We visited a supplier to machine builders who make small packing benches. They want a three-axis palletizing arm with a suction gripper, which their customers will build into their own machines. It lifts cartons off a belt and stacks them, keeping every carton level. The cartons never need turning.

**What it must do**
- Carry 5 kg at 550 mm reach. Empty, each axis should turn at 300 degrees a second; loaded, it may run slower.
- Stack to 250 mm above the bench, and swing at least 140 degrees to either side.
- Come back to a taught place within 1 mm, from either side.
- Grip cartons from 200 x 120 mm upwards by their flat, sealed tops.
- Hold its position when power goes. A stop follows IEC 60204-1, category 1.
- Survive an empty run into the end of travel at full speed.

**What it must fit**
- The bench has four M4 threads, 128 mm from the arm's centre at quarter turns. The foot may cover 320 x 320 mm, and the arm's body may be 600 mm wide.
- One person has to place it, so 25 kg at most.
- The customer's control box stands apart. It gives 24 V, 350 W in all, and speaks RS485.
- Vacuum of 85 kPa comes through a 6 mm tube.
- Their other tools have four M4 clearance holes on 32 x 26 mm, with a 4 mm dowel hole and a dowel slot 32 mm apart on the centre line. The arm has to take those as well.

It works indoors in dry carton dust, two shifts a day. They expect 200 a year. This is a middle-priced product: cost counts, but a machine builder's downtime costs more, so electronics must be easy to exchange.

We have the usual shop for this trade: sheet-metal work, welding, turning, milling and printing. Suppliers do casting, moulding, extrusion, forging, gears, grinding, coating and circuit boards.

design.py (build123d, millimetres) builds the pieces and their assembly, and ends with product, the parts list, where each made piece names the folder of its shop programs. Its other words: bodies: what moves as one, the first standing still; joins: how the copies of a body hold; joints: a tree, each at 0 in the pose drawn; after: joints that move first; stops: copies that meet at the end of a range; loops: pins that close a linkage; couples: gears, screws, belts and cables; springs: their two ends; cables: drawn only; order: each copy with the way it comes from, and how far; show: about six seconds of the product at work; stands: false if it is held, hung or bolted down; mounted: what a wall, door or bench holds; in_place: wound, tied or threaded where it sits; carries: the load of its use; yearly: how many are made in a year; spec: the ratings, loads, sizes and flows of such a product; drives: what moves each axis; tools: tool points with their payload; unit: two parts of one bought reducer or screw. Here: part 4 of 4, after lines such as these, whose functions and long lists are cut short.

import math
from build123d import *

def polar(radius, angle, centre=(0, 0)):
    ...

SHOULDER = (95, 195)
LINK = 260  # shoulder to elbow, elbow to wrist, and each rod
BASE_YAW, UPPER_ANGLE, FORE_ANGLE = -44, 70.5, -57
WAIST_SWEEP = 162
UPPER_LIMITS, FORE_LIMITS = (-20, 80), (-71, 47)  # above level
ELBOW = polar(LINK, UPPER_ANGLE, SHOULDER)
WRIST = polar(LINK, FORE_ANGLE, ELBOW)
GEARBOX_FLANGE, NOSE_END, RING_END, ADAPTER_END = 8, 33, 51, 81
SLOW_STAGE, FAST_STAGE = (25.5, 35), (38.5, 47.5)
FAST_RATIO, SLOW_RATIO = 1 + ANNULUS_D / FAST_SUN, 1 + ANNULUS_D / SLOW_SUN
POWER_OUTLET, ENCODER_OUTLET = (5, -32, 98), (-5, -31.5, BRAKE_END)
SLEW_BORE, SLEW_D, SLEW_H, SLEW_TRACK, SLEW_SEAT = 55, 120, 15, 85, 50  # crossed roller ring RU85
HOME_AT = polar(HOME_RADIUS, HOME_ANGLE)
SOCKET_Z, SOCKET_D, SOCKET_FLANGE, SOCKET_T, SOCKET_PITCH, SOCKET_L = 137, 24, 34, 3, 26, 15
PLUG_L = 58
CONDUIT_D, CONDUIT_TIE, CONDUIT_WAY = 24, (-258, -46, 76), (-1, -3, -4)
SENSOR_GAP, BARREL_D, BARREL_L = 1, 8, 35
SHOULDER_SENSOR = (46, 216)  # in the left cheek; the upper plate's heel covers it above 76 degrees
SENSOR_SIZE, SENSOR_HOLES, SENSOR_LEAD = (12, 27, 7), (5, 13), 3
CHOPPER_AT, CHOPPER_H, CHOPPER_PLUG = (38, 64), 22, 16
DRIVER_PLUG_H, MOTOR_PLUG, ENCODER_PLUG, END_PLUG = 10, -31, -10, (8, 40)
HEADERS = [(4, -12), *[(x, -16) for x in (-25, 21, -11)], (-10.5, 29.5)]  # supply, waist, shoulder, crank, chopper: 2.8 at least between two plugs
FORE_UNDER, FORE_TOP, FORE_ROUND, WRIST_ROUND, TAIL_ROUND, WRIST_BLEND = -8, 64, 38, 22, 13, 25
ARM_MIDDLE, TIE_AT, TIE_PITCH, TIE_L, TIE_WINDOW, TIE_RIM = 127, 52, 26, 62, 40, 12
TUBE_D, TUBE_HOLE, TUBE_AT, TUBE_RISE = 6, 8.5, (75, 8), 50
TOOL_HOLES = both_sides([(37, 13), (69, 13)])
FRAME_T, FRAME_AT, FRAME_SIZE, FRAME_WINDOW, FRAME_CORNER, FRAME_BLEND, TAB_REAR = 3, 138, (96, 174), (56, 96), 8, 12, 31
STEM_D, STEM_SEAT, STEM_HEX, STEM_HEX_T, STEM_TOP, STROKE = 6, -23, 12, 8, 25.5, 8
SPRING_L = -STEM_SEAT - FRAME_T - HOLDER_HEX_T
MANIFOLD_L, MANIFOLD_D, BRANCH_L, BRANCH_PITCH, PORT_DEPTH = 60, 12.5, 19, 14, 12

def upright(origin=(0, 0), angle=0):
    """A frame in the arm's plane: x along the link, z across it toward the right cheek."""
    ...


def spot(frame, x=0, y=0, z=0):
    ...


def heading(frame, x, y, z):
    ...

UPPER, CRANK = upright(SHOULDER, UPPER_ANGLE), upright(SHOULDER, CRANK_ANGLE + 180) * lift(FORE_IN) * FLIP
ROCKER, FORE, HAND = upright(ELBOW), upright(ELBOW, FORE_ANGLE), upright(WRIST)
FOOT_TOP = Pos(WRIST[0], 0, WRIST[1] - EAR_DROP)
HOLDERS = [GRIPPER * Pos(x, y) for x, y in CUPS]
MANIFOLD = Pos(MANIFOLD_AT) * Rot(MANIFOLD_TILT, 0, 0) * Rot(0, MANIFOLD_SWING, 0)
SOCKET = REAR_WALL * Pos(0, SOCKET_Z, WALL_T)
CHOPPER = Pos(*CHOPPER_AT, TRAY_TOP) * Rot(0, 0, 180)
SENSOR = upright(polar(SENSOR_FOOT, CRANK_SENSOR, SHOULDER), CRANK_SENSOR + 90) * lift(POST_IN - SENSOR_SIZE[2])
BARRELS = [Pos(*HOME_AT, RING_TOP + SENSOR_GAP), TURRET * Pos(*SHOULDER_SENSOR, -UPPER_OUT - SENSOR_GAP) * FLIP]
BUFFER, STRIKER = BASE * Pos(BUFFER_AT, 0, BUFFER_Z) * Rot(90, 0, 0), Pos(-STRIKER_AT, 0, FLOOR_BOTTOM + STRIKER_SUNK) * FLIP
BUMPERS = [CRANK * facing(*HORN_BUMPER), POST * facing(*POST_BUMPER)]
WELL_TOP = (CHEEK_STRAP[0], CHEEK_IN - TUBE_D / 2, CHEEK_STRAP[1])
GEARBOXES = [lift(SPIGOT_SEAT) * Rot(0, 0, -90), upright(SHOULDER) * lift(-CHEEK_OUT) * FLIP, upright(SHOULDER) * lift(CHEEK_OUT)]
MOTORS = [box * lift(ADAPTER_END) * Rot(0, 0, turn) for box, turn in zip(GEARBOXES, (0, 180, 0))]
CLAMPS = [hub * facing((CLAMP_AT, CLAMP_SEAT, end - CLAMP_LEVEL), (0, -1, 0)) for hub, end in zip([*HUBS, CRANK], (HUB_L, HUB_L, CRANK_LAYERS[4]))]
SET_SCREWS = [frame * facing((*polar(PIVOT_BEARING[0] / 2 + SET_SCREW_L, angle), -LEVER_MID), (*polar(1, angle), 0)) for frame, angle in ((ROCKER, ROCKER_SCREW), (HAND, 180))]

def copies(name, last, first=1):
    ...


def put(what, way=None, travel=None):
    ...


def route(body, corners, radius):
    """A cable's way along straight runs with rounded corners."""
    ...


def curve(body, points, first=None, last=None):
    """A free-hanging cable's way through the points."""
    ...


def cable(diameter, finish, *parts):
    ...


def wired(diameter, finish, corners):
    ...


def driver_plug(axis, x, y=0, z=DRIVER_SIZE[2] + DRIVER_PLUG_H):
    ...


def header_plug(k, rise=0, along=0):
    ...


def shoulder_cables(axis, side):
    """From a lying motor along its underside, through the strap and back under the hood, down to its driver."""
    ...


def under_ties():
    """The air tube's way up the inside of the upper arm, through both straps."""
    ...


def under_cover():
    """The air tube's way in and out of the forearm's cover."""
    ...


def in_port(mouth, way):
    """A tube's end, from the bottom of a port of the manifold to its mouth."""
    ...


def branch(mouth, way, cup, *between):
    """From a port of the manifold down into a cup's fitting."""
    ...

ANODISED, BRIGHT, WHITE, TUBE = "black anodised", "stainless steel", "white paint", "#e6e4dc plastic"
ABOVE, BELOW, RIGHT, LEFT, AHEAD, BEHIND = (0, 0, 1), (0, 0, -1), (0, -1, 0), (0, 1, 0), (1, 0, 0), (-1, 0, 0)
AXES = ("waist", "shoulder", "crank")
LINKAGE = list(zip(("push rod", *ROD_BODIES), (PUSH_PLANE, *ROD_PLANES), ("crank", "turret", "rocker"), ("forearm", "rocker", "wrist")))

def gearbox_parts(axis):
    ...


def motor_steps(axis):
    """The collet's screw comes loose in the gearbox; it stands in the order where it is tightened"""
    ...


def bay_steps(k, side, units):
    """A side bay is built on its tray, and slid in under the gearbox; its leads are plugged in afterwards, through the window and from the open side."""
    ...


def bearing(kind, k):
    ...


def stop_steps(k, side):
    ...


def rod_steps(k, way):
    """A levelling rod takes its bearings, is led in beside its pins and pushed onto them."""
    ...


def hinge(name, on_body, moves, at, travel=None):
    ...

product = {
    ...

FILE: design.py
    "joints": [
        {"name": "waist", "type": "hinge", "on": "base", "moves": "turret", "at": [0, 0, SLEW_SEAT + SLEW_H / 2], "axis": list(ABOVE), "range": [BASE_YAW - WAIST_SWEEP, BASE_YAW + WAIST_SWEEP]},
        hinge("shoulder", "turret", "upper arm", SHOULDER, [limit - UPPER_ANGLE for limit in UPPER_LIMITS]),
        # The third motor turns the crank, and the push rod gives the forearm the same angle; range and drive stand at the elbow
        # The controller also keeps the fold within FOLD_LIMITS. A stop lies 2 degrees past each limit of shoulder, forearm and fold, so no rod or cover is ever a stop
        hinge("rocker", "upper arm", "rocker", ELBOW), {**hinge("elbow", "rocker", "forearm", ELBOW, [limit - FORE_ANGLE for limit in FORE_LIMITS]), "after": {"shoulder": 0}},
        hinge("crank", "turret", "crank", SHOULDER), hinge("wrist", "forearm", "wrist", WRIST),
        *[{"name": body, "type": "hinge", "on": lever, "moves": body, "at": spot(plane, z=5), "axis": list(RIGHT)} for body, plane, lever, _ in LINKAGE],
        *[{"name": f"{axis} {part}", "type": "hinge", "on": "turret", "moves": f"{axis} {part}", "at": spot(box, z=level), "axis": list(way)}
          for part, level in (("carrier", FAST_STAGE[0]), ("rotor", ADAPTER_END)) for axis, box, way in zip(AXES, GEARBOXES, (BELOW, RIGHT, RIGHT))],
        *[{"name": f"cup {k}", "type": "slide", "on": "wrist", "moves": f"cup {k}", "at": spot(place), "axis": list(ABOVE), "range": [0, STROKE]} for k, place in enumerate(HOLDERS, 1)],
    ],
    "loops": [{"between": [body, lever], "at": spot(plane, LINK, 0, 5), "axis": list(RIGHT)} for body, plane, _, lever in LINKAGE],
    "couples": [couple for k, axis in enumerate(AXES, 1) for couple in (
        {"follows": f"{axis} carrier", "drive": axis, "ratio": SLOW_RATIO, "between": [f"Gearbox carrier-{k}", f"Gearbox output-{k}"], "unit": True},
        {"follows": f"{axis} rotor", "drive": f"{axis} carrier", "ratio": FAST_RATIO, "between": [f"Gearbox sun-{k}", f"Gearbox carrier-{k}"], "unit": True})],
    # The motor is sold as 3 N m, but one of this length is good for 2.1 N m holding and 1.5 N m up to 400 rpm; through 20:1 at 94% these are peak and rated.
    # With the full 5 kg an axis runs at up to 120 degrees a second (59 W at the joint, 4.3 A); 300 is for the empty arm. The waist's buffer is sized for the latter.
    "drives": [{"joint": joint, "by": [f"Motor stator-{k}", f"Motor rotor-{k}"], "rated": 28, "peak": 40, "speed": 300, "brake": True} for k, joint in enumerate(("waist", "shoulder", "elbow"), 1)],
    "tools": [{"on": "Wrist foot-1", "at": spot(FOOT_TOP, sum(x for x, _ in TOOL_HOLES) / len(TOOL_HOLES)), "payload_kg": 5}],
    "stops": [{"joint": f"cup {k}", "at": end, "between": [f"Holder stem-{k}", f"Holder bush-{k}"]} for k in range(1, 5) for end in (0, STROKE)],
    "springs": [{"copy": f"Holder spring-{k}", "from": ["wrist", spot(place, z=STEM_SEAT + SPRING_L)], "to": [f"cup {k}", spot(place, z=STEM_SEAT)]} for k, place in enumerate(HOLDERS, 1)],
    # The control box, which is left out, feeds the junction board through conduit, plug and socket: six poles.
    # Power: 24 V, 14.6 A, and its return, through the box's contactor. The board passes it to each driver through an 8 A fuse.
    # Logic: 24 V, fused 2 A in the box and always on, so that drivers, encoders and sensors keep their positions through a stop.
    # Brakes: 24 V, fused 2 A in the box, through a delayed contact of its safety relay. The last two poles are the RS485 pair.
    # All six go on to each driver in one 6 mm cable, power and return of 1 mm2.
    # Each driver (5.6 A): four phases of 0.75 mm2 and its 0.3 A brake output, switched from the brake rail, in the 6 mm cable; the encoder, on its 5 V, in the shielded
    # 4.5 mm cable; the axis's home sensor, on 24 V, in the 3 mm cable.
    # The chopper, on a fourth 8 A fuse and the 5 mm cable, burns what braking and lowering feed back above 26.5 V: some 25 J a cycle, at up to 60 W an axis.
    # The stop button on the pendant gives a ramped stop (IEC 60204-1, category 1). The safety relay's instant contact makes the controller brake along its path, in 0.4 s
    # at most; after 0.5 s its delayed contacts open contactor and brake rail, whatever the controller has done, and the spring brakes close on an arm at rest.
    # Homing, at power-up only: each sensor's state tells on which side of its edge the axis lies. The shoulder goes to its edge first, and the crank follows it
    # while its own sensor sees the collar, so that the fold stays within its limits; then come crank and waist. Each zero is the encoder's next index pulse.
    # Vacuum: one 6 x 4 tube from the cell's ejector, through both arms to the manifold, and four branches to the cups. At 85 kPa they hold 215 N.
    # The ejector's valve is open without current, so a stop leaves the vacuum on. With a part on the cups the controller keeps them under 1 m/s and brakes them
    # at 2.5 m/s2, in a stop too. With as much again from the swing, and a friction of 0.5, 5 kg then need 85 N: a factor of 2.5.
    # The tube is tied to the left cheek and to both upper ties; the loop in the turret's well between them feeds the shoulder
    "cables": [
        cable(CONDUIT_D, "black rubber", curve("turret", [spot(SOCKET, z=PLUG_L), (-226, -13, 120), CONDUIT_TIE], BEHIND, CONDUIT_WAY),
              curve("turret", [CONDUIT_TIE, (-260, -84, 37), (-248, -127, 15), (-238, -172, 12), (-234, -215, 12)])[1:]),
        wired(7, "grey rubber", [spot(SOCKET, z=-SOCKET_L), (header_plug(0)[0], 0, SOCKET_Z), header_plug(0, along=HEADERS[0][1])]),
        wired(6, "grey rubber", [header_plug(1, along=4), header_plug(1, 21, 4), (-72, -62, 133), (-40, -90, 129), driver_plug(0, -51, *END_PLUG)]),
        wired(6, "grey rubber", [header_plug(2), header_plug(2, 21), (-43, 84, 131), (-27, 106, 129), driver_plug(1, -51, *END_PLUG)]),
        wired(6, "grey rubber", [header_plug(3), header_plug(3, 21), (-60, -56, 134), driver_plug(2, -51, *END_PLUG)]),
        wired(5, "grey rubber", [header_plug(4), header_plug(4, 21), (-68, 66, 128), (-38, 72, 105), spot(CHOPPER, 51, -END_PLUG[0], CHOPPER_PLUG)]),
        wired(6, "black rubber", [spot(MOTORS[0], *POWER_OUTLET), (-32, -5, 232), (-62, -30, 200), (-58, -92, 178), driver_plug(0, MOTOR_PLUG, z=89), driver_plug(0, MOTOR_PLUG)]),
        wired(4.5, "black rubber", [spot(MOTORS[0], *ENCODER_OUTLET), (-31.5, 5, 226), (-52, -22, 192), (-48, -82, 171), (4, -82, 171), driver_plug(0, ENCODER_PLUG, z=82), driver_plug(0, ENCODER_PLUG)]),
        *shoulder_cables(1, 1), *shoulder_cables(2, -1),
        wired(3, "black rubber", [spot(BARRELS[0], z=BARREL_L), (*HOME_AT, 120), (99, -16, 114), (99, -36, 114), (112, -62, 118), (108, -90, 129), driver_plug(0, 51, *END_PLUG)]),
        wired(3, "black rubber", [spot(BARRELS[1], z=BARREL_L), spot(BARRELS[1], z=BARREL_L + 11), (SHOULDER_SENSOR[0], 78, 129), (100, 78, 129), (100, 106, 129), driver_plug(1, 51, *END_PLUG)]),
        wired(3, "red plastic", [spot(SENSOR, 6, SENSOR_LEAD, 3.5), spot(SENSOR, 17, SENSOR_LEAD, 3.5), (137, -8, 180), (114, -5, 191), (104, -2, 160), (104, 2, 110), (102, -56, 129),
                                 driver_plug(2, 51, *END_PLUG)]),
        cable(TUBE_D, TUBE,
              curve("turret", [(-180, -200, 3), (-215, -137, 3), (-232, -70, 3), (-222, -10, 3), (-195, 14, 6), (-172, -8, 16), (-190, -36, 22), (-230, -32, 24), (-292, -30, 52),
                               (-322, -24, 104), (-305, -22, 160), (-235, -12, 194), (-155, 0, 220), (-75, 24, 231), (-22, 36, 221), (2, 37, 198), WELL_TOP], last=BELOW),
              route("turret", [WELL_TOP, (*WELL_TOP[:2], 112), (52, 35, 112), (52, 25, 160), (50, 25, 205)], 20)[1:],
              under_ties(),
              [["upper arm", [104, 12, 457], [0.1, -0.25, 1]], ["upper arm", [134, 2, 504], [0.75, -0.08, 0.66]], ["forearm", [190, 0, 518], [1, 0, -0.12]], ["forearm", [250, 0, 483], [0.6, 0, -0.8]]],
              under_cover(),
              curve("wrist", [spot(FORE, ARM_MIDDLE + TUBE_AT[0], FORE_TOP + TUBE_AT[1]), (369, 4, 314), (384, 14, 334), (392, 33, 353), (400, 56, 359), (418, 63, 352), (431, 48, 342), spot(MANIFOLD, 0, MANIFOLD_L / 2)])[1:-1],
              [[body, at, [-c for c in way]] for body, at, way in in_port((0, MANIFOLD_L / 2, 0), LEFT)[::-1]]),
        branch((0, BRANCH_PITCH, -BRANCH_L), BELOW, 1, (454, 33, 294), (437, 60, 258)),
        branch((0, 0, -BRANCH_L), BELOW, 2, (468, 20, 292), (484, 48, 273), (494, 66, 248)),
        branch((0, -MANIFOLD_L / 2, 0), RIGHT, 3, (430, -53, 297), (428, -66, 266)),
        branch((0, -BRANCH_PITCH, -BRANCH_L), BELOW, 4, (470, -18, 287), (489, -40, 270), (496, -63, 250)),
    ],
    # Every screw goes in with medium threadlocker.
    "order": [
        put("Base-1"), put("Ring disc-1", ABOVE, 20),
        {"group": "waist hub", "steps": [put("Drive hub-1"), put(copies("Hub dowel", 2), BELOW, 15)]},
        {"group": "buffer", "steps": [put("Buffer-1"), *[put(f"Buffer cap-{k}", heading(BUFFER, 0, 0, way), 10) for k, way in ((1, 1), (2, -1))]]},
        {"group": "turntable", "steps": [put("Turntable ring-1"), put("@buffer", ABOVE, 30), put("@waist hub", ABOVE, 40),
                                         put(copies("Waist hub screw", 4), BELOW, 25)]},
        put("@turntable", ABOVE, 20), put(copies("Base screw", 6), BELOW, 60),
        put(bearing("Slew", 1), ABOVE, 35), put(copies("Outer race screw", 8), ABOVE, 40), put("Spigot-1", ABOVE, 25), put(copies("Inner race screw", 8), ABOVE, 30),
        {"group": "anchor", "steps": [put("Anchor-1"), put("Rod pin-1", RIGHT, 15)]},
        {"group": "left cheek", "steps": [put("Cheek-1"), put(copies("Floor dowel", 2), BELOW, 15), *stop_steps(2, RIGHT)]},
        {"group": "right cheek", "steps": [put("Cheek-2"), *stop_steps(1, LEFT)]},
        {"group": "front", "steps": [put("Sensor post-1"), put("Bumper-2", BEHIND, 12), put("Crank sensor-1", LEFT, 15), put(copies("Sensor screw", 2), LEFT, 20), put("Front plate-1", AHEAD, 15),
                                     put(copies("Post screw", 2), AHEAD, 25)]},
        {"group": "turret", "steps": [
            put("Turret floor-1"), put(["Floor dowel-3", "Guide pin-1"], ABOVE, 25), put("Striker-1", BELOW, 15), put(copies("Striker screw", 4), ABOVE, 15),
            put("Home sensor-1", ABOVE, 20), put("Sensor nut-1", ABOVE, 30), put("@anchor", ABOVE, 20), put("@left cheek", ABOVE, 170),
            put([*copies("Cheek screw", 4), *copies("Anchor screw", 2)], BELOW, 35), put("@front", AHEAD, 75), put("Rear plate-1", BEHIND, 20), put(copies("Wall screw", 10, 6), LEFT, 90),
            put("@right cheek", RIGHT, 70), put(copies("Wall screw", 5), RIGHT, 90), put([*copies("Cheek screw", 8, 5), *copies("Post foot screw", 2)], BELOW, 35)]},
        put("@turret", ABOVE, 30), put("Spigot dowel-1", ABOVE, 180), put(copies("Floor screw", 6), ABOVE, 180),
        # The waist's shaft slides into its hub as the gearbox seats; only then is the clamp closed, through the channel under the ring.
        put(gearbox_parts(1), ABOVE, 210), *motor_steps(1), put("Clamp screw-1", heading(CLAMPS[0], 0, 0, 1), 150),
        put(copies("Board pillar", 4), ABOVE, 90),
        {"group": "board", "steps": [put("Junction board-1"), put(["Supply header-1", *copies("Board header", 3), "Chopper header-1"], ABOVE, 10)]},
        {"put": ["@board"], "path": [[0, 0, 75], [-120, 0, 0]]}, put(copies("Board screw", 4), ABOVE, 80), put("Socket-1", BEHIND, 25), put(copies("Socket screw", 4), BEHIND, 30),
        {"group": "crank", "steps": [put("Crank-1"), put("Push pin-1", RIGHT, 25), *stop_steps(3, RIGHT), put("Bumper-1", heading(BUMPERS[0], 0, 0, 1), 12)]},
        {"group": "right forearm side", "steps": [put("Right forearm plate-1"), put(bearing("Pivot", 3), LEFT, 15), put(bearing("Pivot", 5), LEFT, 15), put("Push pin-2", RIGHT, 25)]},
        {"group": "push rod", "steps": [put("Push rod-1"), put(bearing("Push", 1), LEFT, 12), put(bearing("Push", 2), LEFT, 12)]},
        {"group": "rocker", "steps": [put("Rocker-1"), put(copies("Rod pin", 3, 2), RIGHT, 15)]},
        {"group": "wrist", "steps": [put("Tall ear-1"), put("Rod pin-4", RIGHT, 15), put("Wrist foot-1", BELOW, 15), put("Short ear-1", RIGHT, 30), put(copies("Ear dowel", 2), BELOW, 25),
                                     put(copies("Tool dowel", 2), ABOVE, 15)]},
        *[{"group": tie, "steps": [put(tie), put(f"Tie dowel-{k}", RIGHT, 12), put(f"Tie dowel-{k + 2}", LEFT, 12)]}
          for k, tie in zip((1, 2, 5, 6), copies("Upper tie", 2) + copies("Forearm tie", 2))],
        {"group": "left forearm side", "steps": [put("Left forearm plate-1"), put(bearing("Pivot", 4), RIGHT, 15), put(bearing("Pivot", 6), RIGHT, 15)]},
        {"group": "left upper side", "steps": [put("Drive hub-2"), put(copies("Hub dowel", 4, 3), LEFT, 15), put("Left upper plate-1", LEFT, 15), put(copies("Hub screw", 4), LEFT, 20),
                                               put(bearing("Pivot", 2), RIGHT, 15)]},
        # Both arms are stacked on the bench, right side down, over the standing elbow and wrist pins; each screw is tightened with these pins in.
        {"group": "arms", "steps": [
            put("Right upper plate-1"), put(bearing("Crank", 1), LEFT, 15), put(bearing("Pivot", 1), LEFT, 15), put("@crank", LEFT, 15),
            put("Elbow pin-1", LEFT, 20), put("Main clip-1", ABOVE, 14), put("Shim-1", LEFT, 80), put("@right forearm side", LEFT, 80),
            put(copies("Push shim", 2), LEFT, 20), put("@push rod", LEFT, 70), put(copies("Push nut", 2), LEFT, 10),
            put("Long sleeve-1", LEFT, 70), put("@rocker", LEFT, 45), put("Shim-2", LEFT, 25),
            put("Wrist pin-1", LEFT, 20), put("Main clip-3", ABOVE, 14), put("Shim-3", LEFT, 60), put("@wrist", LEFT, 60), put(copies("Ear screw", 4), BELOW, 25), put("Wave washer-2", LEFT, 15),
            put("@Forearm tie-1", LEFT, 20), put("@Forearm tie-2", LEFT, 20), put(copies("Forearm spacer", 3), LEFT, 20), put("@left forearm side", LEFT, 25),
            put(copies("Forearm screw", 7), RIGHT, 20), put(copies("Forearm screw", 14, 8), LEFT, 20), put("Main clip-4", ABOVE, 14), put("Wave washer-1", LEFT, 15),
            put("@Upper tie-1", LEFT, 20), put("@Upper tie-2", LEFT, 20), put("Web-1", LEFT, 20), put("@left upper side", LEFT, 35),
            put(copies("Upper arm screw", 7), RIGHT, 20), put(copies("Upper arm screw", 14, 8), LEFT, 20), put("Main clip-2", ABOVE, 14),
            put("Set screw-1", heading(SET_SCREWS[0], 0, 0, 1), 80), put("Set screw-2", BEHIND, 60), *rod_steps(2, heading(FORE, -1, 0, 0)),
            {"put": copies("Tube strap", 2), "in_place": "tied"},
            put("Upper cover-1", heading(UPPER, 0, 1, 0), 20), put(copies("Upper cover screw", 2), RIGHT, 20), put(copies("Upper cover screw", 4, 3), LEFT, 20)]},
        put("@arms", heading(upright(angle=75), 1, 0, 0), 200),
        # The arm is pushed against the spacer and clamped there; the crank's shaft slides in as far as its cheek lets it, and is clamped last.
        {"group": "left gearbox", "steps": [put(gearbox_parts(2)), put("Shaft spacer-1", RIGHT, 40)]},
        *[step for k, gearbox, side in ((2, "@left gearbox", LEFT), (3, gearbox_parts(3), RIGHT)) for step in (
            put(gearbox, side, 110), *motor_steps(k), put(f"Clamp screw-{k}", heading(CLAMPS[k - 1], 0, 0, 1), 90))],
        *rod_steps(1, heading(UPPER, 1, 0, 0)), {"put": ["Cheek strap-1"], "in_place": "tied"},
        put("Home sensor-2", LEFT, 70), put("Sensor nut-2", LEFT, 70), *bay_steps(1, LEFT, [2, 4]), *bay_steps(2, RIGHT, [1, 3]), put("Rear lid-1", BEHIND, 80), put(copies("Lid screw", 4), ABOVE, 20),
        put("Forearm cover-1", heading(FORE, 0, 1, 0), 20), put(copies("Forearm cover screw", 2), RIGHT, 20), put(copies("Forearm cover screw", 4, 3), LEFT, 20),
        {"put": ["Motor strap-1", "Conduit strap-1", *copies("Gearbox strap", 2)], "in_place": "tied"},
        {"put": ["Left cover-1"], "path": [[0, 85, 0], [-300, 0, 0]]}, {"put": ["Right cover-1"], "path": [[0, -85, 0], [-300, 0, 0]]},
        put([*copies("Cover screw", 2), *copies("Cover screw", 7, 6)], AHEAD, 15), put([*copies("Cover screw", 4, 3), *copies("Cover screw", 9, 8)], BEHIND, 15),
        put(["Cover screw-5", "Cover screw-10"], ABOVE, 15), put("Cable plug-1", BEHIND, 20),
        {"group": "gripper", "steps": [put("Gripper frame-1"), *[put([f"Holder {part}-{k}" for part in ("bush", "stem", "spring")], BELOW, 40) for k in range(1, 5)],
                                       put(copies("Holder nut", 4), ABOVE, 35), put(copies("Cup", 4), BELOW, 15)]},
        {"put": ["@gripper"], "path": [[0, 0, FRAME_T + 1], [80, 0, 0]]}, put(copies("Tool screw", 4), ABOVE, 15), put("Manifold-1", AHEAD, 100),
        *[{"put": [f"Bench screw-{k}"], "path": [[0, 0, 12], [*polar(250, BASE_YAW + 90 * (k - 1)), 0]]} for k in range(1, 5)],
    ],
    "show": [
        {"move": {"shoulder": -22, "elbow": 6}, "seconds": 1},
        {"move": {f"cup {k}": 6 for k in range(1, 5)}, "seconds": 0.3},
        {"move": {"shoulder": 0, "elbow": 45, **{f"cup {k}": 0 for k in range(1, 5)}}, "seconds": 1},
        {"move": {"waist": -100, "shoulder": -10, "elbow": 62}, "seconds": 1.3},
        {"move": {"shoulder": -48, "elbow": 33}, "seconds": 1},
        {"move": {"shoulder": -10, "elbow": 40}, "seconds": 0.7},
        {"move": {"waist": 0, "shoulder": 0, "elbow": 0}, "seconds": 1.3},
    ],
    "carries": [{"on": ["Gripper frame-1"], "newtons": 50}],
    "stands": False,
    # The flanges lie on a steel bench top at z = 0, and the four screws go into its threads
    "mounted": ["Base-1", *copies("Bench screw", 4)],
    "spec": {"grams": 22100, "volts": 24, "watts": 350},
}
